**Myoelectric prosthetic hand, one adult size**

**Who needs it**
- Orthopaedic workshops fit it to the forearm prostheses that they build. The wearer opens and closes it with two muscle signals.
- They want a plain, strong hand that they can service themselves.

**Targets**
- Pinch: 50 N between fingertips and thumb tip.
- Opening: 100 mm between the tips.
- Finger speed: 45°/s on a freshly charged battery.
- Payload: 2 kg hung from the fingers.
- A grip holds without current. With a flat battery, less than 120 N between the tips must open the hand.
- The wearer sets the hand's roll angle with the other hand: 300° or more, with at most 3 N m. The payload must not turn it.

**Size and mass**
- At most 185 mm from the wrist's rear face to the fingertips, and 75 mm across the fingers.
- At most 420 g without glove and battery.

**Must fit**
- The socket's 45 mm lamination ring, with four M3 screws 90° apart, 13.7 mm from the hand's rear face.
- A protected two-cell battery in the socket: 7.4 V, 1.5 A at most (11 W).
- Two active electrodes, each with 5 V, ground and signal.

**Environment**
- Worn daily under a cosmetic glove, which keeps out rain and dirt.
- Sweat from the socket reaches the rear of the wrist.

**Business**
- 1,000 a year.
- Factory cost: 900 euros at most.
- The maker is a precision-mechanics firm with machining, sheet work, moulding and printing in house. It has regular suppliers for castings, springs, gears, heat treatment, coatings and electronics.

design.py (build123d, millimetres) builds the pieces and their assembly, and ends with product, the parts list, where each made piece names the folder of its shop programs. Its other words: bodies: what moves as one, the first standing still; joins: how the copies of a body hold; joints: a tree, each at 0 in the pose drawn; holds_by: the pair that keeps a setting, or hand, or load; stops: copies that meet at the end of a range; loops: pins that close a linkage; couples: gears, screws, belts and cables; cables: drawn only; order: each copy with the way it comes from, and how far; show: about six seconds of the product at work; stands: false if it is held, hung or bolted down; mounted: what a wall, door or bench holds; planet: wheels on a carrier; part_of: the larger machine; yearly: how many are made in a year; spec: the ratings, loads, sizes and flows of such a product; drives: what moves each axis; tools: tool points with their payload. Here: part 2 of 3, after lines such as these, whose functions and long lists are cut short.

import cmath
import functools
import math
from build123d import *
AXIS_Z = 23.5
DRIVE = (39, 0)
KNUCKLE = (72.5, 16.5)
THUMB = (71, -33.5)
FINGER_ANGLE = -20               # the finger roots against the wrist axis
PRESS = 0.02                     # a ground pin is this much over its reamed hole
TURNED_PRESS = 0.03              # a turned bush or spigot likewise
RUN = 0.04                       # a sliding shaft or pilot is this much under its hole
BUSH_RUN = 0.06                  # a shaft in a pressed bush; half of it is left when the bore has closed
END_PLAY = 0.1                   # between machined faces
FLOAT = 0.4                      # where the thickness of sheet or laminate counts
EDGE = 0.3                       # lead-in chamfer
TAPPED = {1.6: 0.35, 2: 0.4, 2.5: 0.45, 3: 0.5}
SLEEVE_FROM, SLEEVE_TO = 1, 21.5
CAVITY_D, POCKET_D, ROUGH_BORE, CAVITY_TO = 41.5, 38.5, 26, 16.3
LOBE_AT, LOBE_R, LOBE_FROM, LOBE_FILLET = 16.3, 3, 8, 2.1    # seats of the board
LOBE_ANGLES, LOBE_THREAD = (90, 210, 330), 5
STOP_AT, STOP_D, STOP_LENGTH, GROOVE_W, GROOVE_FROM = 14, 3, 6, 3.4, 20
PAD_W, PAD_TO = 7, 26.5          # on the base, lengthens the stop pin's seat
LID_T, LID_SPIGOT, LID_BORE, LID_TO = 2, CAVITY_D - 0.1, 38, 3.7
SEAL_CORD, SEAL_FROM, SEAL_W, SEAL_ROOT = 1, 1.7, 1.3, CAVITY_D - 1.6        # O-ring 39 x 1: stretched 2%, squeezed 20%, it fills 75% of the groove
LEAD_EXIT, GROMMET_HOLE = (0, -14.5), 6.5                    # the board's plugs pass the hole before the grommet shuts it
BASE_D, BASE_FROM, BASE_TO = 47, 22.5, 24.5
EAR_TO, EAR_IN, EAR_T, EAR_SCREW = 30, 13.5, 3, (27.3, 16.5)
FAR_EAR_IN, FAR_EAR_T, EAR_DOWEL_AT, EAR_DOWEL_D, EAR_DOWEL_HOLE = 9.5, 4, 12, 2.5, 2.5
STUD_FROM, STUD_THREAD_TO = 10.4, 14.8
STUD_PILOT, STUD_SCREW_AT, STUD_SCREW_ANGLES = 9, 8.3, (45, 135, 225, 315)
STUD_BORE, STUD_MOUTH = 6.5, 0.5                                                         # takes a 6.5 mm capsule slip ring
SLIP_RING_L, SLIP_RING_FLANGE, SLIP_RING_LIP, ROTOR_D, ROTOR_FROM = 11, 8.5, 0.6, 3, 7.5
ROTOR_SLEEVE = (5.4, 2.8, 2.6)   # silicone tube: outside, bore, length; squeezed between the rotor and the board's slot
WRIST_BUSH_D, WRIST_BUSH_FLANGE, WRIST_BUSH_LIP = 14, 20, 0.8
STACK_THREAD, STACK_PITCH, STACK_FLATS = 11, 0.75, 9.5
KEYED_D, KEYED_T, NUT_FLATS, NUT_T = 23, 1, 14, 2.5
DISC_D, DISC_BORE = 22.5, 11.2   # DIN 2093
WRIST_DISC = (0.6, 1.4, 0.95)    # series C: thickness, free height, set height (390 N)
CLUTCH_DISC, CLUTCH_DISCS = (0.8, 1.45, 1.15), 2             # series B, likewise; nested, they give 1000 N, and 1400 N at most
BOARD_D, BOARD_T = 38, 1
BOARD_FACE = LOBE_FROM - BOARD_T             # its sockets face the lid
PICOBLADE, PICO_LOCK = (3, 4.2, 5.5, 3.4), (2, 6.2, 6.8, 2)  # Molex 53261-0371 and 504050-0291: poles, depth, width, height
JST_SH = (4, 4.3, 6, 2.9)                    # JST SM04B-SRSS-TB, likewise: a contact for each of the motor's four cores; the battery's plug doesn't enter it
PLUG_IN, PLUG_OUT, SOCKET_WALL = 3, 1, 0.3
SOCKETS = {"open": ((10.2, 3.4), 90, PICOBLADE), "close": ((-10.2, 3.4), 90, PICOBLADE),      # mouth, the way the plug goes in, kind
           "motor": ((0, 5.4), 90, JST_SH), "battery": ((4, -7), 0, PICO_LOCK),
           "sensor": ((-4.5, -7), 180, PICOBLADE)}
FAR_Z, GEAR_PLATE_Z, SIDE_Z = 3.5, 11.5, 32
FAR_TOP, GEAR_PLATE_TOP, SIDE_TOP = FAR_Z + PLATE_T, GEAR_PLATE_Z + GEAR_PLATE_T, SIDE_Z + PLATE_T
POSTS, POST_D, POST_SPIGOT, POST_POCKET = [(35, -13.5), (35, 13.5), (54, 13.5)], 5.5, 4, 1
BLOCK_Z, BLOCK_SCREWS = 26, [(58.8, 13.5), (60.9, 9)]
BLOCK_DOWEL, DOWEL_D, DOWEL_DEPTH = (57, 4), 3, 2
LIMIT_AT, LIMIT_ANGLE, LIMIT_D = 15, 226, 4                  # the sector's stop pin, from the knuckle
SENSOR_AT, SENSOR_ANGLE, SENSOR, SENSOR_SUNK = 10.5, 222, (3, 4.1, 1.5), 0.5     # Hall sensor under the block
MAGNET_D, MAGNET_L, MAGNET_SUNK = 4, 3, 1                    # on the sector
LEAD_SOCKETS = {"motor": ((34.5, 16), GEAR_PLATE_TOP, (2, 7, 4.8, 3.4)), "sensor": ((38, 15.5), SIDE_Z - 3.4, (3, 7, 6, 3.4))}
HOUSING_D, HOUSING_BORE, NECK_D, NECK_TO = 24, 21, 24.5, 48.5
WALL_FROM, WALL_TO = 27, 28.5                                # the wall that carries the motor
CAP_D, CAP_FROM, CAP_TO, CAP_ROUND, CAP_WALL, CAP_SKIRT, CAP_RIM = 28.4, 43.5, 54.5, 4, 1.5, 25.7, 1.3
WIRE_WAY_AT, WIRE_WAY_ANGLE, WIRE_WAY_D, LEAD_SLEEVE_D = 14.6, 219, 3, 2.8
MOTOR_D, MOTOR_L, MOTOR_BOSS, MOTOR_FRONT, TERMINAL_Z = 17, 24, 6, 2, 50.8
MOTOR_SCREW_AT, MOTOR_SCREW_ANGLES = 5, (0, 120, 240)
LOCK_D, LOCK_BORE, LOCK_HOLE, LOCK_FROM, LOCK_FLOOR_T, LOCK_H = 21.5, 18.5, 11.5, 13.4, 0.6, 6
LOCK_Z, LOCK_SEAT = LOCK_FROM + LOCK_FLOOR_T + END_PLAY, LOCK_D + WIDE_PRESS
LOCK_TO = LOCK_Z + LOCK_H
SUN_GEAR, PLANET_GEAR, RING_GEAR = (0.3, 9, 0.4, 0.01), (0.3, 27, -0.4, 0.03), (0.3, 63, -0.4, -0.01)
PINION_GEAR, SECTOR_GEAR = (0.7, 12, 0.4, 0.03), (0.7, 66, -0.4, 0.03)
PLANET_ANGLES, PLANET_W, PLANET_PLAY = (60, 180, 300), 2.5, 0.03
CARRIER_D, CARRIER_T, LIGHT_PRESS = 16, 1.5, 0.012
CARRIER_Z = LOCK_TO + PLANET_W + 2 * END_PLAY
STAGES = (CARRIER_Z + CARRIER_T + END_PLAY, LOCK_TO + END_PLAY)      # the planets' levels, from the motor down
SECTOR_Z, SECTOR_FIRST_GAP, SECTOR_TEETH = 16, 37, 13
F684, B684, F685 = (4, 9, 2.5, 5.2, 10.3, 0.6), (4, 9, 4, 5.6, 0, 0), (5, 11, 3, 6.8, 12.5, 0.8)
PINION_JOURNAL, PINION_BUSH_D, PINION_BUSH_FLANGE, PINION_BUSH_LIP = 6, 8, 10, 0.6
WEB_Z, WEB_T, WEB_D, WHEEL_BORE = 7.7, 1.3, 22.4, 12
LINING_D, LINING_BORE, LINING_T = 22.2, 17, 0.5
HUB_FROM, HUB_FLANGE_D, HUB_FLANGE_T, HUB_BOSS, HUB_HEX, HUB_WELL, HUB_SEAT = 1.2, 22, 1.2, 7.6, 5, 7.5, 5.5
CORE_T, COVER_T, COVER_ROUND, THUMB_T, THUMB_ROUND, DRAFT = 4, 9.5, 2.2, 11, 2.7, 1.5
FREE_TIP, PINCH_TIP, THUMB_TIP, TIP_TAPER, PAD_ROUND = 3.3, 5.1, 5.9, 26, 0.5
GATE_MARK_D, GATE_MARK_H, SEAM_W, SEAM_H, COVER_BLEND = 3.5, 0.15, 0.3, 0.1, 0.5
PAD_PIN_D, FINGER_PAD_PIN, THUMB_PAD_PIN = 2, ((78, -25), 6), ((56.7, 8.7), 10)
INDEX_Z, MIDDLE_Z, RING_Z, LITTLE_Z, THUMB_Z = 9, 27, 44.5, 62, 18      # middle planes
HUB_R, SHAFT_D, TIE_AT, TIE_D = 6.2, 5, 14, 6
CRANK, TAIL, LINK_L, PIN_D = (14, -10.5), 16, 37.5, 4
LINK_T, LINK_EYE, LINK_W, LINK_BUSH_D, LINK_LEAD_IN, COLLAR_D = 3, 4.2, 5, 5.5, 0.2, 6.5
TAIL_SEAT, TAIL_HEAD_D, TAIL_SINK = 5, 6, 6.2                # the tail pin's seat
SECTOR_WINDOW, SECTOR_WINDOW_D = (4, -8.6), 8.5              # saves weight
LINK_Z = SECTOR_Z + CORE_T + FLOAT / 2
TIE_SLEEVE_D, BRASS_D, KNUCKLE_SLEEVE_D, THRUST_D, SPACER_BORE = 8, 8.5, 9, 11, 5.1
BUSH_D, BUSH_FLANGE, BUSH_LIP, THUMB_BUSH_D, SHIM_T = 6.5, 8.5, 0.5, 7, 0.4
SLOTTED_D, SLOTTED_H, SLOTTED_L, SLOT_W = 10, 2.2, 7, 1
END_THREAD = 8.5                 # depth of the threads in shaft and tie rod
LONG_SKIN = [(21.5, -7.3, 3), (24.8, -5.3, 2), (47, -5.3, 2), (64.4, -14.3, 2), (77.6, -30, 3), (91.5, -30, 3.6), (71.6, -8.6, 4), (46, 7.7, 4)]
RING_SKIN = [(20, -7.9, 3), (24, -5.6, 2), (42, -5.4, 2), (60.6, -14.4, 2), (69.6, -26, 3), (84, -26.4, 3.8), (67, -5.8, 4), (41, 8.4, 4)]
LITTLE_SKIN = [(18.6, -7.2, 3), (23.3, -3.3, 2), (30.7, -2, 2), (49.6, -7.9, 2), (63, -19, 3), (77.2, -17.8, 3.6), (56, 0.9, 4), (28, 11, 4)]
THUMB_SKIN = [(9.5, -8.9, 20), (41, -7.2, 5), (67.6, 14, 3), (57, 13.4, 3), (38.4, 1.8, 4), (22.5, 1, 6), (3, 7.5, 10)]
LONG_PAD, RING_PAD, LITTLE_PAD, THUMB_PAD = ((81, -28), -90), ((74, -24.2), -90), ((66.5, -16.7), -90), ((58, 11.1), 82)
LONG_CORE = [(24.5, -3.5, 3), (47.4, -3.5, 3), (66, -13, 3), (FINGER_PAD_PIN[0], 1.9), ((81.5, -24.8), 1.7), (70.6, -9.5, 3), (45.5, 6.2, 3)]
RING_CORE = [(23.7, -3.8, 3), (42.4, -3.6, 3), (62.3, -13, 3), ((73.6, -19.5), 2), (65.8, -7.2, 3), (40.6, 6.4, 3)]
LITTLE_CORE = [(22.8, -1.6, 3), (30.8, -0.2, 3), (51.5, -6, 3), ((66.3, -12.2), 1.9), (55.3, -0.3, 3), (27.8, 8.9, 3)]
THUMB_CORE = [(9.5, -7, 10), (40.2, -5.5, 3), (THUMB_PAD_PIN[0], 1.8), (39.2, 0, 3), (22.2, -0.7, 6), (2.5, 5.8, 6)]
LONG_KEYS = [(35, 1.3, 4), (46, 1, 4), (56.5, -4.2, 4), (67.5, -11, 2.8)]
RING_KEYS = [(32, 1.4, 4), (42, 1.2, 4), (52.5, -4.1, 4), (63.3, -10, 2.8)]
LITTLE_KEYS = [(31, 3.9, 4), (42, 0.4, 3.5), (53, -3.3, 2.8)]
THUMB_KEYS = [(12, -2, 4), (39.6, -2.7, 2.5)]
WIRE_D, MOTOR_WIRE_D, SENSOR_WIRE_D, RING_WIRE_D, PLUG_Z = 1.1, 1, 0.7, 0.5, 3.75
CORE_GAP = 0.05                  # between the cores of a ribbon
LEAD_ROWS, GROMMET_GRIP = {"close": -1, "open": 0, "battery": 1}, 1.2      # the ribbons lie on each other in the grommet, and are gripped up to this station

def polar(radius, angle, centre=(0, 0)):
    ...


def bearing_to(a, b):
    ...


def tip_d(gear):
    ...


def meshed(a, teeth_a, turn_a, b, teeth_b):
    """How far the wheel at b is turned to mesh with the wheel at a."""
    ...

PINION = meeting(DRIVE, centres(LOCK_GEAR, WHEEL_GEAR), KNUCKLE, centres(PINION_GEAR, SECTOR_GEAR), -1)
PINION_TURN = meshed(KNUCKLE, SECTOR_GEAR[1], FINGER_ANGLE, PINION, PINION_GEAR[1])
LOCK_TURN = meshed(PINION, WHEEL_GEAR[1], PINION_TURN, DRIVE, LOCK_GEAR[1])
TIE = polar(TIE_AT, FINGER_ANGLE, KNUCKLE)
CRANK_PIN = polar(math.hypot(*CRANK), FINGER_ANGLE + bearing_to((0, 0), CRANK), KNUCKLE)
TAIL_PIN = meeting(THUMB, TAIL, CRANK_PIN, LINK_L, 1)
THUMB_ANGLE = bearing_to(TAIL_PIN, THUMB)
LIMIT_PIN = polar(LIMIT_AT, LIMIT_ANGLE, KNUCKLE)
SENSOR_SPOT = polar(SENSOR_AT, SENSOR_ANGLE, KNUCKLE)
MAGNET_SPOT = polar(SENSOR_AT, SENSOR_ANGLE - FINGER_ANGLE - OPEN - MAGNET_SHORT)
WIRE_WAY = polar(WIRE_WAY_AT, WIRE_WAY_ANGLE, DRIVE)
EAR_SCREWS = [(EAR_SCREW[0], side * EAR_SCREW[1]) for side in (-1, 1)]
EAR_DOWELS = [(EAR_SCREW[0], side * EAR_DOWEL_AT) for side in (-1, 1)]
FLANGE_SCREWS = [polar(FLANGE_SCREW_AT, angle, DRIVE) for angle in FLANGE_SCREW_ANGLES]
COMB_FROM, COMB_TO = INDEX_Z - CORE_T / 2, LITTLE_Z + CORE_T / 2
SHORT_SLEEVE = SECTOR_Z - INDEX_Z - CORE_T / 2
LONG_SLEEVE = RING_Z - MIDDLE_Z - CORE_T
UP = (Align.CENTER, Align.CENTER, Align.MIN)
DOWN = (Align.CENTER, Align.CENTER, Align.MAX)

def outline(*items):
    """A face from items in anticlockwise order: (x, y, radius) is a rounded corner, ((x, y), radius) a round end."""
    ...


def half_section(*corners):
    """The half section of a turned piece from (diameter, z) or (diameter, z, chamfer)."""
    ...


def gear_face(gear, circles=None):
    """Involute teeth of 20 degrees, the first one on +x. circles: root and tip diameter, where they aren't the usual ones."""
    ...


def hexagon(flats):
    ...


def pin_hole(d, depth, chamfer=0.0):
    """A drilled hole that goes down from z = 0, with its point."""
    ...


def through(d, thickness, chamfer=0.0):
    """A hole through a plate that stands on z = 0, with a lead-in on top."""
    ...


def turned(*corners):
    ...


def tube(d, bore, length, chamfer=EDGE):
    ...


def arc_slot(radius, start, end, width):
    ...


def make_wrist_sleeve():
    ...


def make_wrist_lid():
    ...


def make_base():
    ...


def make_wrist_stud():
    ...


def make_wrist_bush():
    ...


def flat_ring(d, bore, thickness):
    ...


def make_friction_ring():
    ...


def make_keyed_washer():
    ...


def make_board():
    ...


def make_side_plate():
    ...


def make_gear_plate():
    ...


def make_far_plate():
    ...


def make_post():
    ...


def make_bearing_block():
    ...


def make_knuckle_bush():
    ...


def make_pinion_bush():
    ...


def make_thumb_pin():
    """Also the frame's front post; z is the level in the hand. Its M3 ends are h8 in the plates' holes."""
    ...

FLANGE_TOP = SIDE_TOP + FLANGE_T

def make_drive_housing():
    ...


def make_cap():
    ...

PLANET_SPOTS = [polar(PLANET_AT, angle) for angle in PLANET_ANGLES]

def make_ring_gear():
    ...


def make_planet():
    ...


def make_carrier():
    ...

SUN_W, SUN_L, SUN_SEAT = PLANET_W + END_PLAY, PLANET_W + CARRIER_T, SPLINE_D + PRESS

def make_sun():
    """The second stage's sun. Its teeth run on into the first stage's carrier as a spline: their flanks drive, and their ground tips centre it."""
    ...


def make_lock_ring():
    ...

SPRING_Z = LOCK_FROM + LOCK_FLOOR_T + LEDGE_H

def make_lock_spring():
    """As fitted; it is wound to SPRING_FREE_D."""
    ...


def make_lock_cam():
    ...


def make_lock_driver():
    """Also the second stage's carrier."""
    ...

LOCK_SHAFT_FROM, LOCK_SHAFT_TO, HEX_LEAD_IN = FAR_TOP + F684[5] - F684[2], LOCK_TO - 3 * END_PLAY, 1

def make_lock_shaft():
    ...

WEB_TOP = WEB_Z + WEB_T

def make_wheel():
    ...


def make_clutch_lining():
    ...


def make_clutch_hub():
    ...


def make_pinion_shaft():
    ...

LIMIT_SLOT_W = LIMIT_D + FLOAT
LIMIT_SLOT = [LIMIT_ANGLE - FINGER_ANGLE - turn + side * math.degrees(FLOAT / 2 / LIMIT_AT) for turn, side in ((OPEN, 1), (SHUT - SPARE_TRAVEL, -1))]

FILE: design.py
def sector_face():
    """The sector before its teeth are cut."""
    first, last = (360 / SECTOR_GEAR[1] * (SECTOR_FIRST_GAP + k - 0.5) for k in (0, SECTOR_TEETH))
    with BuildSketch() as sketch:
        add(outline(((0, 0), HUB_R), (*polar(19, first), 3), (*polar(32, first), 0), (*polar(32, last), 0), (*polar(16, last), 2.5),
                    (CRANK, 4.2), ((TIE_AT, 0), 5.2)))
        Circle(tip_d(SECTOR_GEAR) / 2, mode=Mode.INTERSECT)
        add(arc_slot(LIMIT_AT, *LIMIT_SLOT, LIMIT_SLOT_W), mode=Mode.SUBTRACT)
        with Locations(SECTOR_WINDOW):
            Circle(SECTOR_WINDOW_D / 2, mode=Mode.SUBTRACT)
    return sketch.face()


FINGER_HOLES = [((0, 0), SHAFT_D), ((TIE_AT, 0), TIE_D)]
CRANK_HOLES = [*FINGER_HOLES, (CRANK, PIN_D)]
THUMB_HOLES = [((0, 0), THUMB_BUSH_D)]
PAD_PIN_HOLE = PAD_PIN_D - LIGHT_PRESS


def make_sector():
    with BuildPart() as piece:
        extrude(sector_face(), CORE_T, dir=(0, 0, 1))
        extrude(gear_face(SECTOR_GEAR), CORE_T, dir=(0, 0, 1), mode=Mode.INTERSECT)
        for spot, d in CRANK_HOLES:
            with Locations(spot):
                add(through(d, CORE_T, EDGE), mode=Mode.SUBTRACT)
        with Locations((*MAGNET_SPOT, CORE_T)):
            add(pin_hole(MAGNET_D + 0.1, MAGNET_SUNK), mode=Mode.SUBTRACT)
    return piece.part


# ---------------------------------------------------------------- digits; z = 0 is the middle plane
def core(face, holes, keys, pad_pin=None):
    with BuildPart() as piece:
        extrude(face, CORE_T / 2, both=True)
        for spot, d in holes:
            with Locations((*spot, -CORE_T / 2)):
                add(through(d, CORE_T, EDGE), mode=Mode.SUBTRACT)
        for x, y, d in keys:
            with Locations((x, y)):
                Cylinder(d / 2, CORE_T, mode=Mode.SUBTRACT)
        if pad_pin:
            with Locations(pad_pin[0]):
                Cylinder(PAD_PIN_HOLE / 2, CORE_T, mode=Mode.SUBTRACT)
    return piece.part


def with_pad_pin(insert, pad_pin, level):
    """A core as it goes into the mould; level: the pin's lower end."""
    spot, length = pad_pin
    with BuildPart() as piece:
        add(insert)
        with Locations((*spot, level)):
            add(dowel(PAD_PIN_D, length))
    return piece.part


# The fingers' pins are flush on the free side, and stand out toward the thumb
INDEX_PIN_Z, MIDDLE_PIN_Z, THUMB_PIN_Z = -CORE_T / 2, CORE_T / 2 - FINGER_PAD_PIN[1], -THUMB_PAD_PIN[1] / 2
HUB = ((0, 0), HUB_R)


def make_index_core():
    return core(outline(HUB, (19.5, -5.4, 3), *LONG_CORE), FINGER_HOLES, LONG_KEYS, FINGER_PAD_PIN)


def make_middle_core():
    """With the lobe that holds the crank pin's upper end."""
    return core(outline(HUB, (2, -6.5, 1), (3, -15, 2), (19, -15, 4.3), (19, -4, 1), *LONG_CORE[1:]), CRANK_HOLES, LONG_KEYS, FINGER_PAD_PIN)


def make_ring_core():
    return core(outline(HUB, (19, -6.2, 3), *RING_CORE), FINGER_HOLES, RING_KEYS)


def make_little_core():
    return core(outline(HUB, (18, -5.3, 3), *LITTLE_CORE), FINGER_HOLES, LITTLE_KEYS)


def make_thumb_core():
    with BuildPart() as piece:
        add(core(outline(((-TAIL, 0), 5.2), *THUMB_CORE), THUMB_HOLES, THUMB_KEYS, THUMB_PAD_PIN))
        with Locations(Pos(-TAIL, 0, CORE_T / 2) * Rot(180, 0, 0)):          # countersunk from below
            add(through(TAIL_SEAT, CORE_T, (TAIL_SINK - TAIL_SEAT) / 2), mode=Mode.SUBTRACT)
    return piece.part


def index_insert():
    return with_pad_pin(make_index_core(), FINGER_PAD_PIN, INDEX_PIN_Z)


def middle_insert():
    return with_pad_pin(make_middle_core(), FINGER_PAD_PIN, MIDDLE_PIN_Z)


def thumb_insert():
    return with_pad_pin(make_thumb_core(), THUMB_PAD_PIN, THUMB_PIN_Z)


def drafted(face, level, height, way):
    """A cut that widens away from the middle plane, as the mould's steel leaves it."""
    with BuildPart() as piece:
        extrude(Pos(0, 0, way * level) * face, height, dir=(0, 0, way), taper=-DRAFT)
    return piece.part


def is_rim(edge, plan):
    """True for an edge that runs along the outline, not across the digit."""
    return plan.outer_wire().distance_to(Vector((edge @ 0.5).X, (edge @ 0.5).Y)) < 0.5


def pad_plane(pad, lean=0.0):
    middle, facing = pad
    return Plane(middle, z_dir=(*polar(1, facing), math.tan(math.radians(lean))))


def cover_half(plan, pad, bare, tip, thickness, rounding, windows, way):
    """What one half of the mould forms, above (1) or below (-1) the middle plane."""
    start, end, facing = plan.bounding_box().min.X - 1, plan.bounding_box().max.X + 1, pad_plane(pad, way * DRAFT)
    with BuildPart() as piece:
        extrude(plan, thickness, dir=(0, 0, way), taper=DRAFT)
        with BuildSketch(Plane.XZ):                              # seen from the palm, the last joint curves to the tip's width
            with BuildLine():
                Polyline((end, way * tip), (end, -way), (start, -way), (start, way * thickness / 2), (end - TIP_TAPER, way * thickness / 2))
                TangentArc((end - TIP_TAPER, way * thickness / 2), (end, way * tip), tangent=(1, 0))
            make_face()
        extrude(amount=end, both=True, mode=Mode.INTERSECT)
        fillet([edge for edge in piece.edges() if min(abs(v.Z) for v in edge.vertices()) > 1 and abs(edge.center().Z) > 1 and is_rim(edge, plan)], rounding)
        split(bisect_by=facing, keep=Keep.BOTTOM)
        fillet([edge for edge in piece.faces().filter_by(facing).edges() if abs(edge.center().Z) > 0.01], PAD_ROUND)
        skin = piece.part.shell()
        for face, level in ((bare, 0), *((face, CORE_T / 2) for face in windows)):
            cut = drafted(face, level, thickness, way)
            add(cut, mode=Mode.SUBTRACT)
            fillet([edge for edge in piece.edges() if abs(edge.center().Z) > 0.01 and all(shell.distance_to(edge @ 0.5) < 1e-3 for shell in (skin, cut.shell()))], COVER_BLEND)
    return piece.part


def cover(skin, pad, bare, insert, tips=(FREE_TIP, FREE_TIP), thickness=COVER_T, rounding=COVER_ROUND, windows=(), gate_mark=True):
    """A skin moulded over its core. bare: the root that stays free; tips: half widths below and above; windows: (face, side) down to the core's face."""
    plan, (middle, facing) = outline(*skin), pad
    halves = [cover_half(plan, pad, bare, tip, thickness, rounding, [face for face, side in windows if side == way], way) for way, tip in zip((-1, 1), tips)]
    with BuildPart() as piece:
        with BuildSketch() as seam:                              # the fine ridge where the mould parts
            add(plan)
            split(bisect_by=pad_plane(pad), keep=Keep.BOTTOM)
            fillet(seam.vertices().group_by(Axis(middle, polar(1, facing)))[-1], PAD_ROUND)
            add(bare, mode=Mode.SUBTRACT)
            offset(amount=SEAM_H)
        extrude(amount=SEAM_W / 2, both=True)
        for half in halves:
            add(half)
        if gate_mark:
            with Locations(Plane(polar(GATE_MARK_H, facing, middle), z_dir=polar(-1, facing))):
                Cone(GATE_MARK_D / 2 - 0.2, GATE_MARK_D / 2 + 0.2, 0.4, align=UP)
        add(insert, mode=Mode.SUBTRACT)
    return piece.part


def bare_root(palm, back, notch_at=0.0, notch=0.0, corners=0.0):
    """All behind the line from x = palm on the palm side to x = back on the back, and a round notch in that line, with the radius of its corners."""
    with BuildSketch() as sketch:
        Polygon((-25, -20), (palm, -20), (palm, -3), (back, 3), (back, 20), (-25, 20), align=None)
        if notch:
            with Locations((notch_at, 0)):
                Circle(notch)
        if corners:
            fillet([v for v in sketch.vertices() if abs(v.Y) > 0.01 and abs(math.hypot(v.X - notch_at, v.Y) - notch) < 1e-3], corners)
    return sketch.face()


def disc(x, d):
    return Pos(x, 0) * Face(Wire.make_circle(d / 2))


TIE_WINDOWS = [(disc(TIE_AT, TIE_SLEEVE_D + 0.4), way) for way in (1, -1)]


def with_root(skin, palm=-7.6, back=8):
    return [(-12, palm, 4), *skin, (-12, back, 4)]


def plugged(insert, holes):
    """The core with its pivot holes shut, as the mould's pins shut them."""
    with BuildPart() as piece:
        add(insert)
        for spot, d in holes:
            with Locations(spot):
                Cylinder(d / 2 + 0.5, CORE_T)
    return piece.part


@functools.cache
def make_index_cover():
    return cover(with_root(LONG_SKIN, -8.3), LONG_PAD, bare_root(7.5, 7.5), plugged(index_insert(), FINGER_HOLES), (FREE_TIP, PINCH_TIP), windows=TIE_WINDOWS)


@functools.cache
def make_middle_cover():
    return cover(with_root(LONG_SKIN, -8.3), LONG_PAD, bare_root(20.3, 15.5, TIE_AT, 6.5), middle_insert(), (PINCH_TIP, FREE_TIP))


@functools.cache
def make_ring_cover():
    return cover(with_root(RING_SKIN), RING_PAD, bare_root(17.5, 6.5, TIE_AT, 5.4), make_ring_core())


@functools.cache
def make_little_cover():
    return cover(with_root(LITTLE_SKIN, -10.5, 6.3), LITTLE_PAD, bare_root(3, 3, 0, 7, 1), plugged(make_little_core(), FINGER_HOLES), windows=TIE_WINDOWS)


@functools.cache
def make_thumb_cover():
    arm = outline(((0, 0), 5.7), (*polar(25, 117), 0), (*polar(25, 205), 0))      # room for the gear plate's arm
    with BuildPart() as piece:
        add(cover([(-14, -8.4, 4), *THUMB_SKIN, (-14, 7.5, 4)], THUMB_PAD, bare_root(-6, -6), plugged(thumb_insert(), THUMB_HOLES), (THUMB_TIP, THUMB_TIP),
                  THUMB_T, THUMB_ROUND, [(disc(0, BRASS_D + 0.3), 1)], gate_mark=False))
        add(drafted(arm, CORE_T / 2, THUMB_T, -1), mode=Mode.SUBTRACT)
    return piece.part


def end_tapped(length, thread, *outside):
    with BuildPart() as piece:
        revolve(half_section((0, 0), *outside, (0, length)), Axis.Z)
        with Locations(Pos(0, 0, length), Rot(180, 0, 0)):
            add(pin_hole(thread, END_THREAD + 1), mode=Mode.SUBTRACT)
    return piece.part


WASHER_T = 1                     # ISO 7089 M5, under the slotted screws
TIE_WASHER_T = 0.8               # ISO 7093 M2.5, under the tie screws and the tail screw
SHAFT_L, TIE_L = COMB_TO - COMB_FROM + 2 * WASHER_T + FLOAT, COMB_TO - COMB_FROM - 2 * FLOAT
SHAFT_SEAT_TO = WASHER_T + CORE_T


def make_knuckle_shaft():
    """Pressed into the index core, so that it turns in its bushes."""
    seat, journal = SHAFT_D + PRESS, SHAFT_D - BUSH_RUN
    return end_tapped(SHAFT_L, 3, (seat, 0, EDGE), (seat, SHAFT_SEAT_TO), (journal, SHAFT_SEAT_TO), (journal, SHAFT_L, EDGE))


def make_tie_rod():
    """Dowels the fingers and the sector together: h6 in their H7 holes."""
    return end_tapped(TIE_L, 2.5, (TIE_D, 0, EDGE), (TIE_D, TIE_L, EDGE))


def make_short_sleeve():
    return tube(TIE_SLEEVE_D, TIE_D, SHORT_SLEEVE)


def make_long_sleeve():
    return tube(TIE_SLEEVE_D, TIE_D, LONG_SLEEVE)


def make_hub_sleeve():
    return tube(KNUCKLE_SLEEVE_D, SPACER_BORE, SHORT_SLEEVE)


def make_knuckle_sleeve():
    return tube(KNUCKLE_SLEEVE_D, SPACER_BORE, RING_Z - CORE_T / 2 - SIDE_TOP - FLOAT)


def make_brass_spacer():
    return tube(BRASS_D, SPACER_BORE, LONG_SLEEVE)


def make_thrust_spacer():
    return tube(THRUST_D, SPACER_BORE, SIDE_Z - BUSH_LIP - FLOAT - MIDDLE_Z - CORE_T / 2)


SLOTTED_NECK, SLOTTED_RELIEF = 2.3, 1.5


def make_slotted_screw():
    with BuildPart() as piece:
        revolve(half_section((0, -SLOTTED_L), (3, -SLOTTED_L, 0.4), (3, -SLOTTED_RELIEF), (SLOTTED_NECK, -SLOTTED_RELIEF), (SLOTTED_NECK, 0),
                             (SLOTTED_D, 0), (SLOTTED_D, SLOTTED_H, EDGE), (0, SLOTTED_H)), Axis.Z)
        with Locations((0, 0, SLOTTED_H)):
            Box(SLOTTED_D + 1, SLOT_W, SLOT_W, align=DOWN, mode=Mode.SUBTRACT)
    return piece.part


THUMB_BUSH_L = SIDE_Z - GEAR_PLATE_TOP - 2 * (SHIM_T + END_PLAY)


def make_thumb_bush():
    return turned((SHAFT_D, 0, 0.2), (THUMB_BUSH_D + TURNED_PRESS, 0, EDGE), (THUMB_BUSH_D + TURNED_PRESS, CORE_T), (BRASS_D, CORE_T),
                  (BRASS_D, THUMB_BUSH_L, 0.2), (SHAFT_D, THUMB_BUSH_L))


LINK_HOLES = [((x, 0), LINK_BUSH_D) for x in (0, LINK_L)]


def make_link():
    neck = 7
    with BuildPart() as piece:
        extrude(outline(((0, 0), LINK_EYE), (neck, -LINK_W / 2, 10), (LINK_L - neck, -LINK_W / 2, 10),
                        ((LINK_L, 0), LINK_EYE), (LINK_L - neck, LINK_W / 2, 10), (neck, LINK_W / 2, 10)), LINK_T)
        for spot, d in LINK_HOLES:
            with Locations(spot):
                add(through(d, LINK_T, LINK_LEAD_IN), mode=Mode.SUBTRACT)
    return piece.part


def make_link_bush():
    return turned((PIN_D, 0), (LINK_BUSH_D + TURNED_PRESS, 0, 0.2), (LINK_BUSH_D + TURNED_PRESS, LINK_T), (PIN_D, LINK_T, 0.2))


PIN_UNDER_HEAD, TAIL_PRESSED = CORE_T + LINK_T + FLOAT, TAIL_SEAT + TURNED_PRESS
TAIL_CONE = [(d, (TAIL_SINK - d) / 2) for d in (TAIL_HEAD_D, TAIL_PRESSED)]


def make_crank_pin():
    """Its collar keeps the link on the sector."""
    pin, collar_to = PIN_D - BUSH_RUN, MIDDLE_Z - CORE_T / 2 - SECTOR_Z
    return turned((0, 0), (pin, 0, EDGE), (pin, PIN_UNDER_HEAD), (COLLAR_D, PIN_UNDER_HEAD), (COLLAR_D, collar_to), (pin, collar_to),
                  (pin, collar_to + CORE_T, EDGE), (0, collar_to + CORE_T))


def make_tail_pin():
    """Pressed into the thumb's tail from below, up to its sunk head. An M2.5 screw and a washer on its top keep the link, so that it can leave neither way."""
    journal = PIN_D - BUSH_RUN
    return turned((2.5, 0), (TAIL_HEAD_D, 0), *TAIL_CONE, (TAIL_PRESSED, CORE_T, 0.2), (journal, CORE_T), (journal, PIN_UNDER_HEAD, 0.15), (2.5, PIN_UNDER_HEAD))


# ---------------------------------------------------------------- bought parts
def shank(d, length):
    return [(0, -length), (d, -length, 0.12 * d)]


@functools.cache
def pan_screw(d, length):
    head, height = {1.6: (3.2, 1.3), 2: (4, 1.6), 2.5: (5, 2.1), 3: (5.6, 2.4)}[d]
    with BuildPart() as piece:
        revolve(half_section(*shank(d, length), (d, 0), (head, 0), (head, height), (0, height)), Axis.Z)
        fillet(piece.edges().group_by(Axis.Z)[-1], 0.55 * height)
        with Locations(*(Pos(0, 0, height) * Rot(0, 0, angle) for angle in (0, 90))):
            Box(0.55 * head, 0.13 * head, 0.55 * height, align=DOWN, mode=Mode.SUBTRACT)
    return piece.part


def button_screw(d, length):
    head, height = 1.88 * d, 0.56 * d
    with BuildPart() as piece:
        revolve(half_section(*shank(d, length), (d, 0), (head, 0), (head, height), (0, height)), Axis.Z)
        fillet(piece.edges().group_by(Axis.Z)[-1], 0.85 * height)
        extrude(Pos(0, 0, height) * hexagon(0.6 * d), -0.7 * height, mode=Mode.SUBTRACT)
    return piece.part


@functools.cache
def sunk_screw(d, length):
    with BuildPart() as piece:
        revolve(half_section(*shank(d, length), (d, -0.62 * d), (2.24 * d, 0), (0, 0)), Axis.Z)
        extrude(hexagon(0.62 * d), -0.45 * d, mode=Mode.SUBTRACT)
    return piece.part


@functools.cache
def nut(d, flats, height):
    with BuildPart() as piece:
        extrude(hexagon(flats), height)
        revolve(half_section((d, 0), (1.2 * flats, 0, 0.1 * flats), (1.2 * flats, height, 0.1 * flats), (d, height)), Axis.Z, mode=Mode.INTERSECT)
    return piece.part


def dowel(d, length):
    return turned((0, 0), (d, 0, d / 10), (d, length, d / 10), (0, length))


def disc_spring(size):
    """At its set height: its bore's edge lies on z = 0, its rim on top."""
    thick, _, height = size
    return turned((DISC_BORE, 0), (DISC_D, height - thick), (DISC_D, height), (DISC_BORE, thick))


def race(d, width):
    """The track of the balls, as a V round this diameter"""
    return [(d, width / 2 - 0.5), (d - 0.5, width / 2), (d, width / 2 + 0.5)]


def inner_ring(size):
    bore, _, width, d = size[:4]
    return turned((bore, 0, 0.15), (d, 0), *race(d, width), (d, width), (bore, width, 0.15))


def outer_ring(size):
    """With its balls and shields; a flange lies at z = 0."""
    bore, d, width, inner, flange, lip = size
    rim, shield = [(flange, 0), (flange, lip), (d, lip)] if flange else [(d, 0, 0.15)], inner + 0.06
    return turned((shield, 0.15), (d - 1, 0.15), (d - 1, 0), *rim, (d, width, 0.15), (d - 1, width), (d - 1, width - 0.15), (shield, width - 0.15), *race(shield, width)[::-1])


def standoff():
    with BuildPart() as piece:
        extrude(hexagon(3.5), BOARD_FACE - LID_T)
        Cylinder(1, BOARD_FACE - LID_T + BOARD_T + 4, align=UP)
        Cylinder(1, 4, align=UP, mode=Mode.SUBTRACT)
    return piece.part


def grommet():
    """Its neck is larger than the lid's hole, so that it shuts tight round the three ribbons. They bend in the bell on its inner side."""
    neck, pitch = GROMMET_HOLE + 0.5, WIRE_D + CORE_GAP
    with BuildPart() as piece:
        revolve(half_section((0, -1), (9, -1, 0.5), (9, 0), (neck, 0), (neck, LID_T), (8.2, LID_T), (6.3, LID_T + 1), (5.4, LID_T + 1), (4.6, GROMMET_GRIP), (0, GROMMET_GRIP)), Axis.Z)
        with BuildSketch():
            for name, row in LEAD_ROWS.items():
                with Locations((0, row * pitch)):
                    RectangleRounded(SOCKETS[name][2][0] * pitch, pitch + CORE_GAP, 0.4)
        extrude(amount=LID_T, both=True, mode=Mode.SUBTRACT)
    return piece.part


def o_ring(bore, cord):
    with BuildPart() as piece:
        Torus((bore + cord) / 2, cord / 2)
    return piece.part


def slip_ring():
    """The housing with its brushes; its flange lies under z = 0."""
    body, rotor = STUD_BORE - 0.05, ROTOR_D + RUN
    return turned((rotor, -SLIP_RING_LIP), (SLIP_RING_FLANGE, -SLIP_RING_LIP), (SLIP_RING_FLANGE, 0), (body, 0), (body, SLIP_RING_L, EDGE), (0, SLIP_RING_L),
                  (0, SLIP_RING_L - 1), (rotor + 1, SLIP_RING_L - 1), (rotor + 1, 1), (rotor, 1))


def slip_ring_rotor():
    """The drum of rings and its stub, placed like the housing."""
    end, drum = ROTOR_FROM - STUD_FROM, (1 + RUN, SLIP_RING_L - 1 - RUN)
    return turned((0, end), (ROTOR_D, end, 0.2), (ROTOR_D, drum[0]), (ROTOR_D + 1, drum[0]), (ROTOR_D + 1, drum[1]), (0, drum[1]))


def motor():
    """Can with its boss, brush cap and the magnet inside the winding."""
    with BuildPart() as piece:
        revolve(half_section((1.55, -1), (MOTOR_BOSS - RUN / 2, -1, 0.2), (MOTOR_BOSS - RUN / 2, 0), (MOTOR_D, 0, 0.2), (MOTOR_D, MOTOR_L, 0.5), (0, MOTOR_L), (0, MOTOR_L - 3),
                             (15, MOTOR_L - 3), (15, MOTOR_FRONT), (12.4, MOTOR_FRONT), (12.4, MOTOR_L - 5), (1.55, MOTOR_L - 5)), Axis.Z)
        with Locations(*(polar(MOTOR_SCREW_AT, angle) for angle in MOTOR_SCREW_ANGLES)):
            Cylinder(0.8, MOTOR_FRONT + 0.2, align=UP, mode=Mode.SUBTRACT)
        with Locations(Rot(0, 0, WIRE_WAY_ANGLE) * Pos(MOTOR_D / 2, 0, TERMINAL_Z - WALL_TO)):      # where its leads leave
            Box(1.6, 3, 1.4)
    return piece.part


def motor_rotor():
    """Cup-shaped winding, shaft, and the pinion that is the first stage's sun."""
    end = STAGES[0] - WALL_TO
    with BuildPart() as piece:
        revolve(half_section((0, end), (1.5, end), (1.5, MOTOR_L - 4.7), (12.8, MOTOR_L - 4.7), (12.8, MOTOR_FRONT + 0.4), (14.6, MOTOR_FRONT + 0.4),
                             (14.6, MOTOR_L - 3.3), (0, MOTOR_L - 3.3)), Axis.Z)
        extrude(Pos(0, 0, end) * gear_face(SUN_GEAR), PLANET_W, dir=(0, 0, 1))
    return piece.part


def hall_sensor():
    """Its leads leave toward -x."""
    with BuildPart() as piece:
        Box(*SENSOR, align=DOWN)
        chamfer(piece.edges().filter_by(Axis.X).group_by(Axis.Z)[0], 0.6)
    return piece.part


def board_plug(kind):
    _, _, width, height = kind
    with BuildPart() as piece:
        with Locations(((PLUG_IN - PLUG_OUT) / 2, 0, height / 2)):
            Box(PLUG_IN + PLUG_OUT, width - 4 * SOCKET_WALL, height - 2 * SOCKET_WALL)
    return piece.part


def socket(kind):
    """Its mouth is at x = 0, and it stands on z = 0."""
    _, depth, width, height = kind
    plug = board_plug(kind)
    with BuildPart() as piece:
        with Locations((depth / 2, 0)):
            Box(depth, width, height, align=UP)
        add(plug, mode=Mode.SUBTRACT)
    return piece.part


def lead_plug(sleeve, nose, poles):
    """A 2.5 mm latching plug in its shrunk sleeve, along x. sleeve: (x, width, height) rows; nose: length, width, height."""
    end = sleeve[-1][0]
    with BuildPart() as piece:
        for x, width, height in sleeve:
            with BuildSketch(Plane.YZ.offset(x)):
                RectangleRounded(width, height, 0.42 * min(width, height))
        loft(ruled=True)
        with Locations((end + nose[0] / 2, 0)):
            Box(*nose)
        with Locations((end + 0.3 * nose[0], 0, nose[2] / 2)):   # latch
            Box(0.6 * nose[0], 2, 1.6)
        with Locations(Pos(end + nose[0], 0) * Rot(90 * (nose[2] > nose[1]), 0, 0)), GridLocations(1, 2.5, 1, poles):
            Box(5, 1.7, 1.7, mode=Mode.SUBTRACT)
    return piece.part


# ---------------------------------------------------------------- places
WRIST = Location(Plane((0, 0, AXIS_Z), x_dir=(0, 1, 0), z_dir=(1, 0, 0)))
OVER = Rot(180, 0, 0)
BUSH_FACE = CAVITY_TO - WRIST_BUSH_LIP

WRIST_NUT_FACE = BUSH_FACE - KEYED_T - WRIST_DISC[2]
CLUTCH_DISC_LEVELS = [WEB_Z - LINING_T - KEYED_T - CLUTCH_DISC[2] - k * CLUTCH_DISC[0] for k in range(CLUTCH_DISCS)]


def at(spot, z, turn=0.0):
    return Pos(*spot, z) * Rot(0, 0, turn)


def on_wrist(station, spot=(0, 0), turn=0.0):
    return WRIST * at(spot, station, turn)


def on_board(name):
    return on_wrist(BOARD_FACE, *SOCKETS[name][:2]) * OVER


def finger(z):
    return at(KNUCKLE, z, FINGER_ANGLE)


def lead_socket(name, part):
    mouth, level, kind = LEAD_SOCKETS[name]
    return at(mouth, level) * part(kind)


def in_wrist(x, y, station):
    return Vector(station, x, AXIS_Z + y)


def strands(way, count, d, finish):
    """The cores of a ribbon side by side. way: (body, point, heading, the way across it)."""
    spacing = d + CORE_GAP
    return [{"d": d, "finish": finish, "through": [[body, list(Vector(point) + Vector(across).normalized() * spacing * (k - (count - 1) / 2)), list(Vector(heading).normalized())]
                                                   for body, point, heading, across in way]} for k in range(count)]


def lead(name, inside, outside, plug, finish):
    """inside: x, y, station and heading; outside: x, y, z and the ribbon's roll."""
    mouth, way_in, (poles, _, _, height) = SOCKETS[name]
    exit_y, wire_z = LEAD_EXIT[1] + LEAD_ROWS[name] * (WIRE_D + CORE_GAP), BOARD_FACE - height / 2
    way = [("socket", in_wrist(*polar(-PLUG_OUT, way_in, mouth), wire_z), (0, *polar(-1, way_in)), (0, *polar(1, way_in - 90))),
           *(("socket", in_wrist(x, y, station), (0, *polar(1, heading)), (0, *polar(1, heading + 90))) for x, y, station, heading in inside),
           *(("socket", in_wrist(LEAD_EXIT[0], exit_y, station), (-1, 0, 0), (0, 1, 0)) for station in (GROMMET_GRIP, -1))]
    points = [way[-1][1], *(Vector(row[:3]) for row in outside), Vector(*plug[0], PLUG_Z)]
    for before, point, after, (*_, roll) in zip(points, points[1:], points[2:], outside):
        heading = ((after - point).normalized() + (point - before).normalized()).normalized()
        across = heading.cross(Vector(0, 0, 1)).normalized()
        way.append(("socket", point, heading, across * math.cos(math.radians(roll)) + across.cross(heading) * math.sin(math.radians(roll))))
    way.append(("socket", points[-1], (*polar(1, plug[1]), 0), way[-1][3]))
    return strands(way, poles, WIRE_D, finish)


OPEN_PLUG, CLOSE_PLUG, BATTERY_PLUG = ((24, -111.3), -60), ((37, -108), -59), ((85.3, -105.7), -9)
OPEN_LEAD = [(-7, -1.2, 8.2, 0), (-13, -5.5, 6.5, 0), (-16.2, -14.5, 5, 0), (-13.5, -30, 3, 0), (-4.6, -51.5, 1.3, 0), (6, -74.5, 1, 0), (14.8, -95, 1.5, 0), (20, -104.5, 3, 0)]
CLOSE_LEAD = [(-5.8, -2, 6.9, 0), (-10.5, -8, 5.5, 20), (-11.1, -21.7, 4, 50), (-5.8, -41, 2.2, 70), (5, -60.3, 2, 70), (16, -83.7, 2, 70), (27.5, -98, 2.5, 70)]
BATTERY_LEAD = [(-5.2, -2.4, 9.6, 0), (-8.2, -10.8, 7, 0), (-6.3, -23.5, 4, 0), (2.2, -38, 2, 0), (16, -53.5, 1.5, 20), (20.8, -70, 1.5, 20), (24.2, -87.5, 1.5, 30),
                (30.5, -96.5, 1.5, 50), (43.3, -104, 1.5, 50), (55.7, -111.5, 1.5, 50), (67.8, -112, 2, 50), (79, -106.5, 3.3, 50)]


def in_lead_socket(name, back=False):
    """Where the cores enter the plug, or leave the back of its socket."""
    (x, y), level, (_, depth, _, height) = LEAD_SOCKETS[name]
    return "frame", (x + depth if back else x - PLUG_OUT, y, level + height / 2), (1, 0, 0), (0, 1, 0)


def slip_ring_leads():
    """The rotor's leads to the board's plugs, and the housing's to the plugs behind the drive: four cores for the motor, three for the sensor."""
    (x, y), front, across = SOCKETS["sensor"][0], STUD_FROM + SLIP_RING_L, (0, 1, 0)
    ways = [(4, [("socket", in_wrist(0, 0.3, ROTOR_FROM), (-1, 0, 0), across),
                 *(("socket", in_wrist(0, way, BOARD_FACE - JST_SH[3] / 2), (0, 0, 1), across) for way in (1.8, SOCKETS["motor"][0][1] - PLUG_OUT))]),
            (3, [("socket", in_wrist(0, -0.3, ROTOR_FROM), (-1, 0, 0), across),
                 ("socket", in_wrist(0, y + 3.5, BOARD_FACE - PICOBLADE[3] / 2), (0, 0, -1), across),
                 ("socket", in_wrist(x + PLUG_OUT, y, BOARD_FACE - PICOBLADE[3] / 2), (0, -1, 0), (0, 0, -1))]),
            (4, [("frame", in_wrist(0, -1.2, front), (1, 0, 0), (0, 0, 1)),
                 ("frame", (25.8, 4, 22), (0.2, 1, 0), (0, 0, 1)),
                 ("frame", (29.5, 11.5, 21.5), (0.4, 0.9, -0.2), (-0.5, 0.4, 0.75)), in_lead_socket("motor")]),
            (3, [("frame", in_wrist(0, 1.2, front), (1, 0, 0), (0, 0, 1)),
                 ("frame", (25.8, 4, 24.8), (0.2, 1, 0), (0, 0, 1)),
                 ("frame", (30.5, 12, 28.5), (0.7, 0.6, 0.4), (-0.6, 0.3, 0.7)), in_lead_socket("sensor")])]
    return [core for count, way in ways for core in strands(way, count, RING_WIRE_D, "black plastic")]


def motor_lead():
    """From its socket back round the drive housing; then up its sleeve and the cap's bulge to the motor."""
    across, inward, loop = (*polar(1, WIRE_WAY_ANGLE + 90), 0), (*polar(-1, WIRE_WAY_ANGLE), 0), 3.5
    start = in_lead_socket("motor", back=True)
    x, y, z = start[1]
    return strands([start,
                    ("frame", (x + loop, y, z + loop), (0, 0, 1), (0, 1, 0)),
                    ("frame", (x, y, z + 2 * loop), (-1, 0, 0), (0, 1, 0)),
                    ("frame", (*polar(HOUSING_D / 2 + 1, 125, DRIVE), 25.5), (*polar(1, 215), 0.2), (*polar(0.5, 125), -1)),
                    ("frame", (*polar(HOUSING_D / 2 + 1, 155, DRIVE), 27.6), (*polar(1, 245), 0.1), (0, 0, -1)),
                    ("frame", (*polar(HOUSING_D / 2 + 1.2, 190, DRIVE), 27.6), (*polar(1, 275), 0), (0, 0, -1)),
                    ("frame", (*WIRE_WAY, SIDE_Z), (0, 0, 1), across),
                    ("frame", (*WIRE_WAY, TERMINAL_Z - 3.5), (0, 0, 1), across),
                    ("frame", (*polar(WIRE_WAY_AT - 3.5, WIRE_WAY_ANGLE, DRIVE), TERMINAL_Z), inward, across),
                    ("frame", (*polar(MOTOR_D / 2 + 0.8, WIRE_WAY_ANGLE, DRIVE), TERMINAL_Z), inward, across)], 2, MOTOR_WIRE_D, "black plastic")


def sensor_lead():
    """From its socket to the groove in the block."""
    level = BLOCK_Z + SENSOR_SUNK - SENSOR[2] / 2
    return strands([in_lead_socket("sensor", back=True),
                    *(("frame", (x, SENSOR_SPOT[1], level), (1, 0, 0), (0, 1, 0)) for x in (54, SENSOR_SPOT[0] - SENSOR[0] / 2))], 3, SENSOR_WIRE_D, "black plastic")


if __name__ == "__main__":
    short_sleeve, long_sleeve, knuckle_bush, link_bush = make_short_sleeve(), make_long_sleeve(), make_knuckle_bush(), make_link_bush()
    slotted, post, planet, keyed, lining, spacer = make_slotted_screw(), make_post(), make_planet(), make_keyed_washer(), make_clutch_lining(), standoff()
    shim, washer_3, washer_5, dowel_3 = flat_ring(BRASS_D, SPACER_BORE, SHIM_T), flat_ring(7, 3.2, 0.5), flat_ring(10, 5.3, WASHER_T), dowel(DOWEL_D, 6)
    stack_nut, large_washer = nut(STACK_THREAD, NUT_FLATS, NUT_T), flat_ring(8, 2.7, TIE_WASHER_T)
    lock = lambda z: at(DRIVE, z, LOCK_TURN)
    clutch = lambda z: at(PINION, z, PINION_TURN)
    assembly = Compound(children=[
        WRIST * make_wrist_sleeve(),  # Wrist sleeve-1
        WRIST * make_wrist_lid(),  # Wrist lid-1
        on_wrist(CAVITY_TO) * make_wrist_bush(),  # Wrist bush-1
        on_wrist(SLEEVE_TO) * make_friction_ring(),  # Friction ring-1
        WRIST * make_base(),  # Base-1
        WRIST * make_wrist_stud(),  # Wrist stud-1
        *[on_wrist(BASE_TO, polar(STUD_SCREW_AT, angle)) * sunk_screw(2, 5) for angle in STUD_SCREW_ANGLES],  # Stud screw
        on_wrist(PAD_TO - STOP_LENGTH, (STOP_AT, 0)) * dowel(STOP_D, STOP_LENGTH),  # Wrist stop pin-1
        on_wrist(BUSH_FACE - KEYED_T) * keyed,  # Keyed washer-1
        on_wrist(WRIST_NUT_FACE) * disc_spring(WRIST_DISC),  # Wrist spring-1
        on_wrist(WRIST_NUT_FACE - NUT_T) * stack_nut,  # Wrist nut-1
        on_wrist(STUD_FROM) * slip_ring(),  # Slip ring-1
        on_wrist(STUD_FROM) * slip_ring_rotor(),  # Slip ring rotor-1
        on_wrist(BOARD_FACE) * flat_ring(*ROTOR_SLEEVE),  # Rotor sleeve-1
        lead_socket("motor", socket),  # Motor lead socket-1
        lead_socket("motor", board_plug),  # Motor lead plug-1
        lead_socket("sensor", socket),  # Sensor lead socket-1
        lead_socket("sensor", board_plug),  # Sensor lead plug-1
        on_wrist(LOBE_FROM) * OVER * make_board(),  # Control board-1
        *[on_board(name) * socket(PICOBLADE) for name in ("open", "close")],  # Electrode socket
        *[on_board(name) * board_plug(PICOBLADE) for name in ("open", "close")],  # Electrode board plug
        on_board("battery") * socket(PICO_LOCK),  # Power socket-1
        on_board("battery") * board_plug(PICO_LOCK),  # Power board plug-1
        on_board("motor") * socket(JST_SH),  # Motor socket-1
        on_board("motor") * board_plug(JST_SH),  # Motor board plug-1
        on_board("sensor") * socket(PICOBLADE),  # Sensor socket-1
        on_board("sensor") * board_plug(PICOBLADE),  # Sensor board plug-1
        *[on_wrist(LID_T, polar(LOBE_AT, angle)) * spacer for angle in LOBE_ANGLES],  # Standoff
        *[on_wrist(0, polar(LOBE_AT, angle)) * OVER * sunk_screw(2, 5) for angle in LOBE_ANGLES],  # Lid screw
        on_wrist(SEAL_FROM + SEAL_W / 2) * o_ring(SEAL_ROOT, SEAL_CORD),  # Lid seal-1
        on_wrist(0, LEAD_EXIT) * grommet(),  # Grommet-1
        at(OPEN_PLUG[0], PLUG_Z, OPEN_PLUG[1]) * lead_plug([(0, 6, 4), (6, 6.2, 4.2), (8, 11.5, 7), (9.5, 12, 7.5), (13, 11, 7), (16.5, 12.5, 7.5)], (8.5, 10, 5), 3),  # Open electrode plug-1
        at(CLOSE_PLUG[0], PLUG_Z, CLOSE_PLUG[1]) * lead_plug([(0, 5.3, 4), (6.5, 5.5, 4.2), (8.5, 10, 7), (10, 10.5, 7.5), (13, 10, 7), (16.5, 11.5, 7.5)], (8.5, 4.2, 7.4), 3),  # Close electrode plug-1
        at(BATTERY_PLUG[0], PLUG_Z, BATTERY_PLUG[1]) * lead_plug([(0, 4.8, 4.5), (9.5, 5.2, 5), (11.5, 6.5, 6), (12, 7.8, 7.5), (15.8, 7.6, 7.3)], (3.5, 3.6, 5), 2),  # Battery plug-1
        Pos(0, 0, SIDE_Z) * make_side_plate(),  # Side plate-1
        Pos(0, 0, GEAR_PLATE_Z) * make_gear_plate(),  # Gear plate-1
        Pos(0, 0, FAR_Z) * make_far_plate(),  # Far plate-1
        *[at(spot, FAR_TOP) * post for spot in POSTS],  # Post
        *[at(spot, FAR_Z) * OVER * sunk_screw(2.5, 8) for spot in POSTS],  # Post screw
        *[at(spot, SIDE_TOP + EAR_T, 30) * pan_screw(2, 8) for spot in EAR_SCREWS],  # Ear screw
        *[at(spot, SIDE_Z - 1.6, 30) * nut(2, 4, 1.6) for spot in EAR_SCREWS],  # Ear nut
        *[at(spot, GEAR_PLATE_Z) * OVER * pan_screw(2, 8) for spot in EAR_SCREWS],  # Far ear screw
        *[at(spot, GEAR_PLATE_Z) * dowel(EAR_DOWEL_D, 6) for spot in EAR_DOWELS],  # Ear dowel
        Pos(0, 0, BLOCK_Z) * make_bearing_block(),  # Bearing block-1
        at(BLOCK_DOWEL, SIDE_Z + DOWEL_DEPTH - 6.3) * dowel_3,  # Block dowel-1
        *[at(spot, SIDE_TOP, 20) * pan_screw(1.6, 8) for spot in BLOCK_SCREWS],  # Block screw
        at(SENSOR_SPOT, BLOCK_Z + SENSOR_SUNK) * hall_sensor(),  # Angle sensor-1
        at(LIMIT_PIN, GEAR_PLATE_Z) * dowel(LIMIT_D, 8),  # Sector stop pin-1
        at(KNUCKLE, GEAR_PLATE_TOP) * OVER * knuckle_bush,  # Knuckle bush-1
        at(KNUCKLE, SIDE_Z) * knuckle_bush,  # Knuckle bush-2
        at(THUMB, 0) * make_thumb_pin(),  # Thumb pin-1
        *[at(THUMB, z) * washer_3 for z in (GEAR_PLATE_Z - 0.5, SIDE_TOP)],  # Thumb washer
        *[at(THUMB, z, 15) * nut(3, 5.5, 2.4) for z in (GEAR_PLATE_Z - 2.9, SIDE_TOP + 0.5)],  # Thumb nut
        at(DRIVE, 0) * make_drive_housing(),  # Drive housing-1
        *[at(spot, FLANGE_TOP, 20) * pan_screw(1.6, 5) for spot in FLANGE_SCREWS],  # Flange screw
        at(DRIVE, 0) * make_cap(),  # Cap-1
        at(DRIVE, WALL_TO) * motor(),  # Motor-1
        lock(WALL_TO) * motor_rotor(),  # Motor rotor-1
        *[at(polar(MOTOR_SCREW_AT, angle, DRIVE), WALL_FROM) * OVER * sunk_screw(1.6, 3) for angle in MOTOR_SCREW_ANGLES],  # Motor screw
        at(WIRE_WAY, SIDE_Z) * flat_ring(LEAD_SLEEVE_D, LEAD_SLEEVE_D - 0.6, CAP_FROM + 2 - SIDE_Z),  # Lead sleeve-1
        lock(LOCK_TO) * make_ring_gear(),  # Ring gear-1
        *[lock(z) * at(spot, 0, meshed((0, 0), SUN_GEAR[1], 0, spot, PLANET_GEAR[1])) * planet for z in STAGES for spot in PLANET_SPOTS],  # Planet
        lock(CARRIER_Z) * make_carrier(),  # Carrier-1
        *[lock(CARRIER_Z) * Pos(spot) * dowel(DOWEL_D, 4) for spot in PLANET_SPOTS],  # Carrier pin
        lock(CARRIER_Z - SUN_W) * make_sun(),  # Sun-1
        lock(LOCK_Z) * make_lock_driver(),  # Lock driver-1
        *[lock(LOCK_TO + PLANET_W - 6) * Pos(spot) * dowel_3 for spot in PLANET_SPOTS],  # Driving pin
        lock(LOCK_Z) * make_lock_cam(),  # Lock cam-1
        lock(SPRING_Z) * make_lock_spring(),  # Lock spring-1
        at(DRIVE, LOCK_FROM) * make_lock_ring(),  # Lock ring-1
        lock(0) * make_lock_shaft(),  # Lock shaft-1
        at(DRIVE, GEAR_PLATE_Z - F685[5]) * outer_ring(F685),  # Lock bearing outer-1
        at(DRIVE, GEAR_PLATE_Z - F685[5]) * inner_ring(F685),  # Lock bearing inner-1
        at(DRIVE, FAR_TOP + F684[5]) * OVER * outer_ring(F684),  # Far bearing outer-1
        at(DRIVE, LOCK_SHAFT_FROM) * inner_ring(F684),  # Far bearing inner-1
        clutch(0) * make_wheel(),  # Wheel-1
        clutch(0) * make_clutch_hub(),  # Clutch hub-1
        *[clutch(z) * lining for z in (WEB_TOP, WEB_Z - LINING_T)],  # Clutch lining
        clutch(WEB_Z - LINING_T - KEYED_T) * keyed,  # Keyed washer-2
        *[clutch(z) * disc_spring(CLUTCH_DISC) for z in CLUTCH_DISC_LEVELS],  # Clutch spring
        clutch(CLUTCH_DISC_LEVELS[-1] - NUT_T) * stack_nut,  # Clutch nut-1
        at(PINION, HUB_SEAT - 0.5) * washer_3,  # Wheel washer-1
        at(PINION, HUB_SEAT - 0.5) * OVER * pan_screw(3, 5),  # Wheel screw-1
        clutch(0) * make_pinion_shaft(),  # Pinion shaft-1
        at(PINION, GEAR_PLATE_TOP - PINION_BUSH_LIP) * OVER * make_pinion_bush(),  # Pinion bush-1
        at(PINION, BLOCK_Z) * outer_ring(B684),  # Block bearing outer-1
        at(PINION, BLOCK_Z) * inner_ring(B684),  # Block bearing inner-1
        finger(SECTOR_Z) * make_sector(),  # Sector-1
        finger(SECTOR_Z + CORE_T - MAGNET_SUNK) * Pos(MAGNET_SPOT) * turned((0, 0), (MAGNET_D, 0, 0.15), (MAGNET_D, MAGNET_L, 0.15), (0, MAGNET_L)),  # Magnet-1
        finger(INDEX_Z) * make_index_core(),  # Index core-1
        finger(INDEX_Z) * make_index_cover(),  # Index cover-1
        finger(MIDDLE_Z) * make_middle_core(),  # Middle core-1
        finger(MIDDLE_Z) * make_middle_cover(),  # Middle cover-1
        *[finger(z) * Pos(FINGER_PAD_PIN[0]) * dowel(PAD_PIN_D, FINGER_PAD_PIN[1]) for z in (INDEX_Z + INDEX_PIN_Z, MIDDLE_Z + MIDDLE_PIN_Z)],  # Finger pad pin
        finger(RING_Z) * make_ring_core(),  # Ring core-1
        finger(RING_Z) * make_ring_cover(),  # Ring cover-1
        finger(LITTLE_Z) * make_little_core(),  # Little core-1
        finger(LITTLE_Z) * make_little_cover(),  # Little cover-1
        finger(COMB_FROM - WASHER_T) * make_knuckle_shaft(),  # Knuckle shaft-1
        at(TIE, COMB_FROM + FLOAT) * make_tie_rod(),  # Tie rod-1
        *[at(TIE, z) * short_sleeve for z in (INDEX_Z + CORE_T / 2, SECTOR_Z + CORE_T)],  # Short sleeve
        *[at(TIE, z + CORE_T / 2) * long_sleeve for z in (MIDDLE_Z, RING_Z)],  # Long sleeve
        finger(INDEX_Z + CORE_T / 2) * shim,  # Knuckle shim-1
        finger(SECTOR_Z + CORE_T) * make_hub_sleeve(),  # Hub sleeve-1
        finger(MIDDLE_Z + CORE_T / 2) * make_thrust_spacer(),  # Thrust spacer-1
        finger(SIDE_TOP + FLOAT) * make_knuckle_sleeve(),  # Knuckle sleeve-1
        finger(RING_Z + CORE_T / 2) * make_brass_spacer(),  # Brass spacer-1
        *[finger(z) * washer_5 for z in (COMB_FROM - WASHER_T, COMB_TO)],  # Knuckle washer
        *[place * slotted for place in (at(KNUCKLE, COMB_FROM - WASHER_T) * OVER, at(KNUCKLE, COMB_TO + WASHER_T + FLOAT, -63))],  # Slotted screw
        *[at(TIE, z) * large_washer for z in (COMB_FROM - TIE_WASHER_T, COMB_TO)],  # Tie washer
        *[place * pan_screw(2.5, 8) for place in (at(TIE, COMB_FROM - TIE_WASHER_T) * OVER, at(TIE, COMB_TO + TIE_WASHER_T, 20))],  # Tie screw
        at(CRANK_PIN, SECTOR_Z) * make_crank_pin(),  # Crank pin-1
        at(THUMB, THUMB_Z, THUMB_ANGLE) * make_thumb_core(),  # Thumb core-1
        at(THUMB, THUMB_Z, THUMB_ANGLE) * make_thumb_cover(),  # Thumb cover-1
        at(THUMB, THUMB_Z + THUMB_PIN_Z, THUMB_ANGLE) * Pos(THUMB_PAD_PIN[0]) * dowel(PAD_PIN_D, THUMB_PAD_PIN[1]),  # Thumb pad pin-1
        at(THUMB, THUMB_Z - CORE_T / 2) * make_thumb_bush(),  # Thumb bush-1
        *[at(THUMB, THUMB_Z - CORE_T / 2 + z) * shim for z in (-SHIM_T, THUMB_BUSH_L)],  # Thumb shim
        at(TAIL_PIN, THUMB_Z - CORE_T / 2) * make_tail_pin(),  # Tail pin-1
        at(TAIL_PIN, THUMB_Z - CORE_T / 2 + PIN_UNDER_HEAD) * large_washer,  # Tail washer-1
        at(TAIL_PIN, THUMB_Z - CORE_T / 2 + PIN_UNDER_HEAD + TIE_WASHER_T) * button_screw(2.5, 5),  # Tail screw-1
        at(TAIL_PIN, LINK_Z, bearing_to(TAIL_PIN, CRANK_PIN)) * make_link(),  # Link-1
        *[at(spot, LINK_Z) * link_bush for spot in (TAIL_PIN, CRANK_PIN)],  # Link bush
    ])


# ---------------------------------------------------------------- product
def made(name, material, finish, **more):
    return {name: {"folder": name.lower().replace(" ", "_"), "material": material, "finish": finish, **more}}


def thread(male, d, start, end, pitch=None):
    return {"male": male, "d": d, "pitch": pitch or TAPPED[d], "from": list(start), "to": list(end)}


def copies(name, count=1):
    return [f"{name}-{k + 1}" for k in range(count)]


def put(names, way, travel=15):
    return {"put": names if isinstance(names, list) else [names if names[0] == "@" or names[-1].isdigit() else f"{names}-1"], "from": list(way), "travel": travel}


def first(name):
    return {"put": [f"{name}-1"]}


def digit(name):
    pin = [put(*PAD_PINS[name])] if name in PAD_PINS else []
    return {"group": name.lower(), "steps": [first(f"{name} core"), *pin, put(f"{name} cover", FRONT, 80)]}


def plug_in(name, place):
    return {"put": [name], "path": [[0, *polar(-PLUG_IN - EDGE, SOCKETS[place][1])], [-15, 0, 0]]}


def rings(name):
    return [f"{name} bearing outer-1", f"{name} bearing inner-1"]


ABOVE, BELOW, FRONT, REAR, BACK = (0, 0, 1), (0, 0, -1), (1, 0, 0), (-1, 0, 0), (0, 1, 0)
SOFT_ALU, HARD_ALU, ANODISED, GLOSS = "aluminium 6061-T6", "aluminium 7075-T6", "black anodised", "black plastic"
CASE_STEEL, ALLOY_STEEL, BRONZE = "case-hardening steel 16MnCr5", "alloy steel 42CrMo4", "phosphor bronze"
MOTOR = "coreless DC motor 17 x 24, size 1724, 6.6 mN m/A, 3.4 ohm, 4.2 mN m rated, with a pinion of 9 teeth, module 0.3, and a lead with crimped contacts"
HARD_STEEL, SPRING_STEEL = "bearing steel 100Cr6", "spring steel"
BOARD_SOCKETS = [*copies("Electrode socket", 2), "Power socket-1", "Motor socket-1", "Sensor socket-1"]
DIGITS = ("Index", "Middle", "Ring", "Little", "Thumb")
PAD_PINS = {"Index": ("Finger pad pin-1", ABOVE), "Middle": ("Finger pad pin-2", BELOW), "Thumb": ("Thumb pad pin-1", ABOVE)}
SLIP_RING = "capsule slip ring 6.5 x 11, 8 gold rings of 1 A, with leads and plugs on both sides"
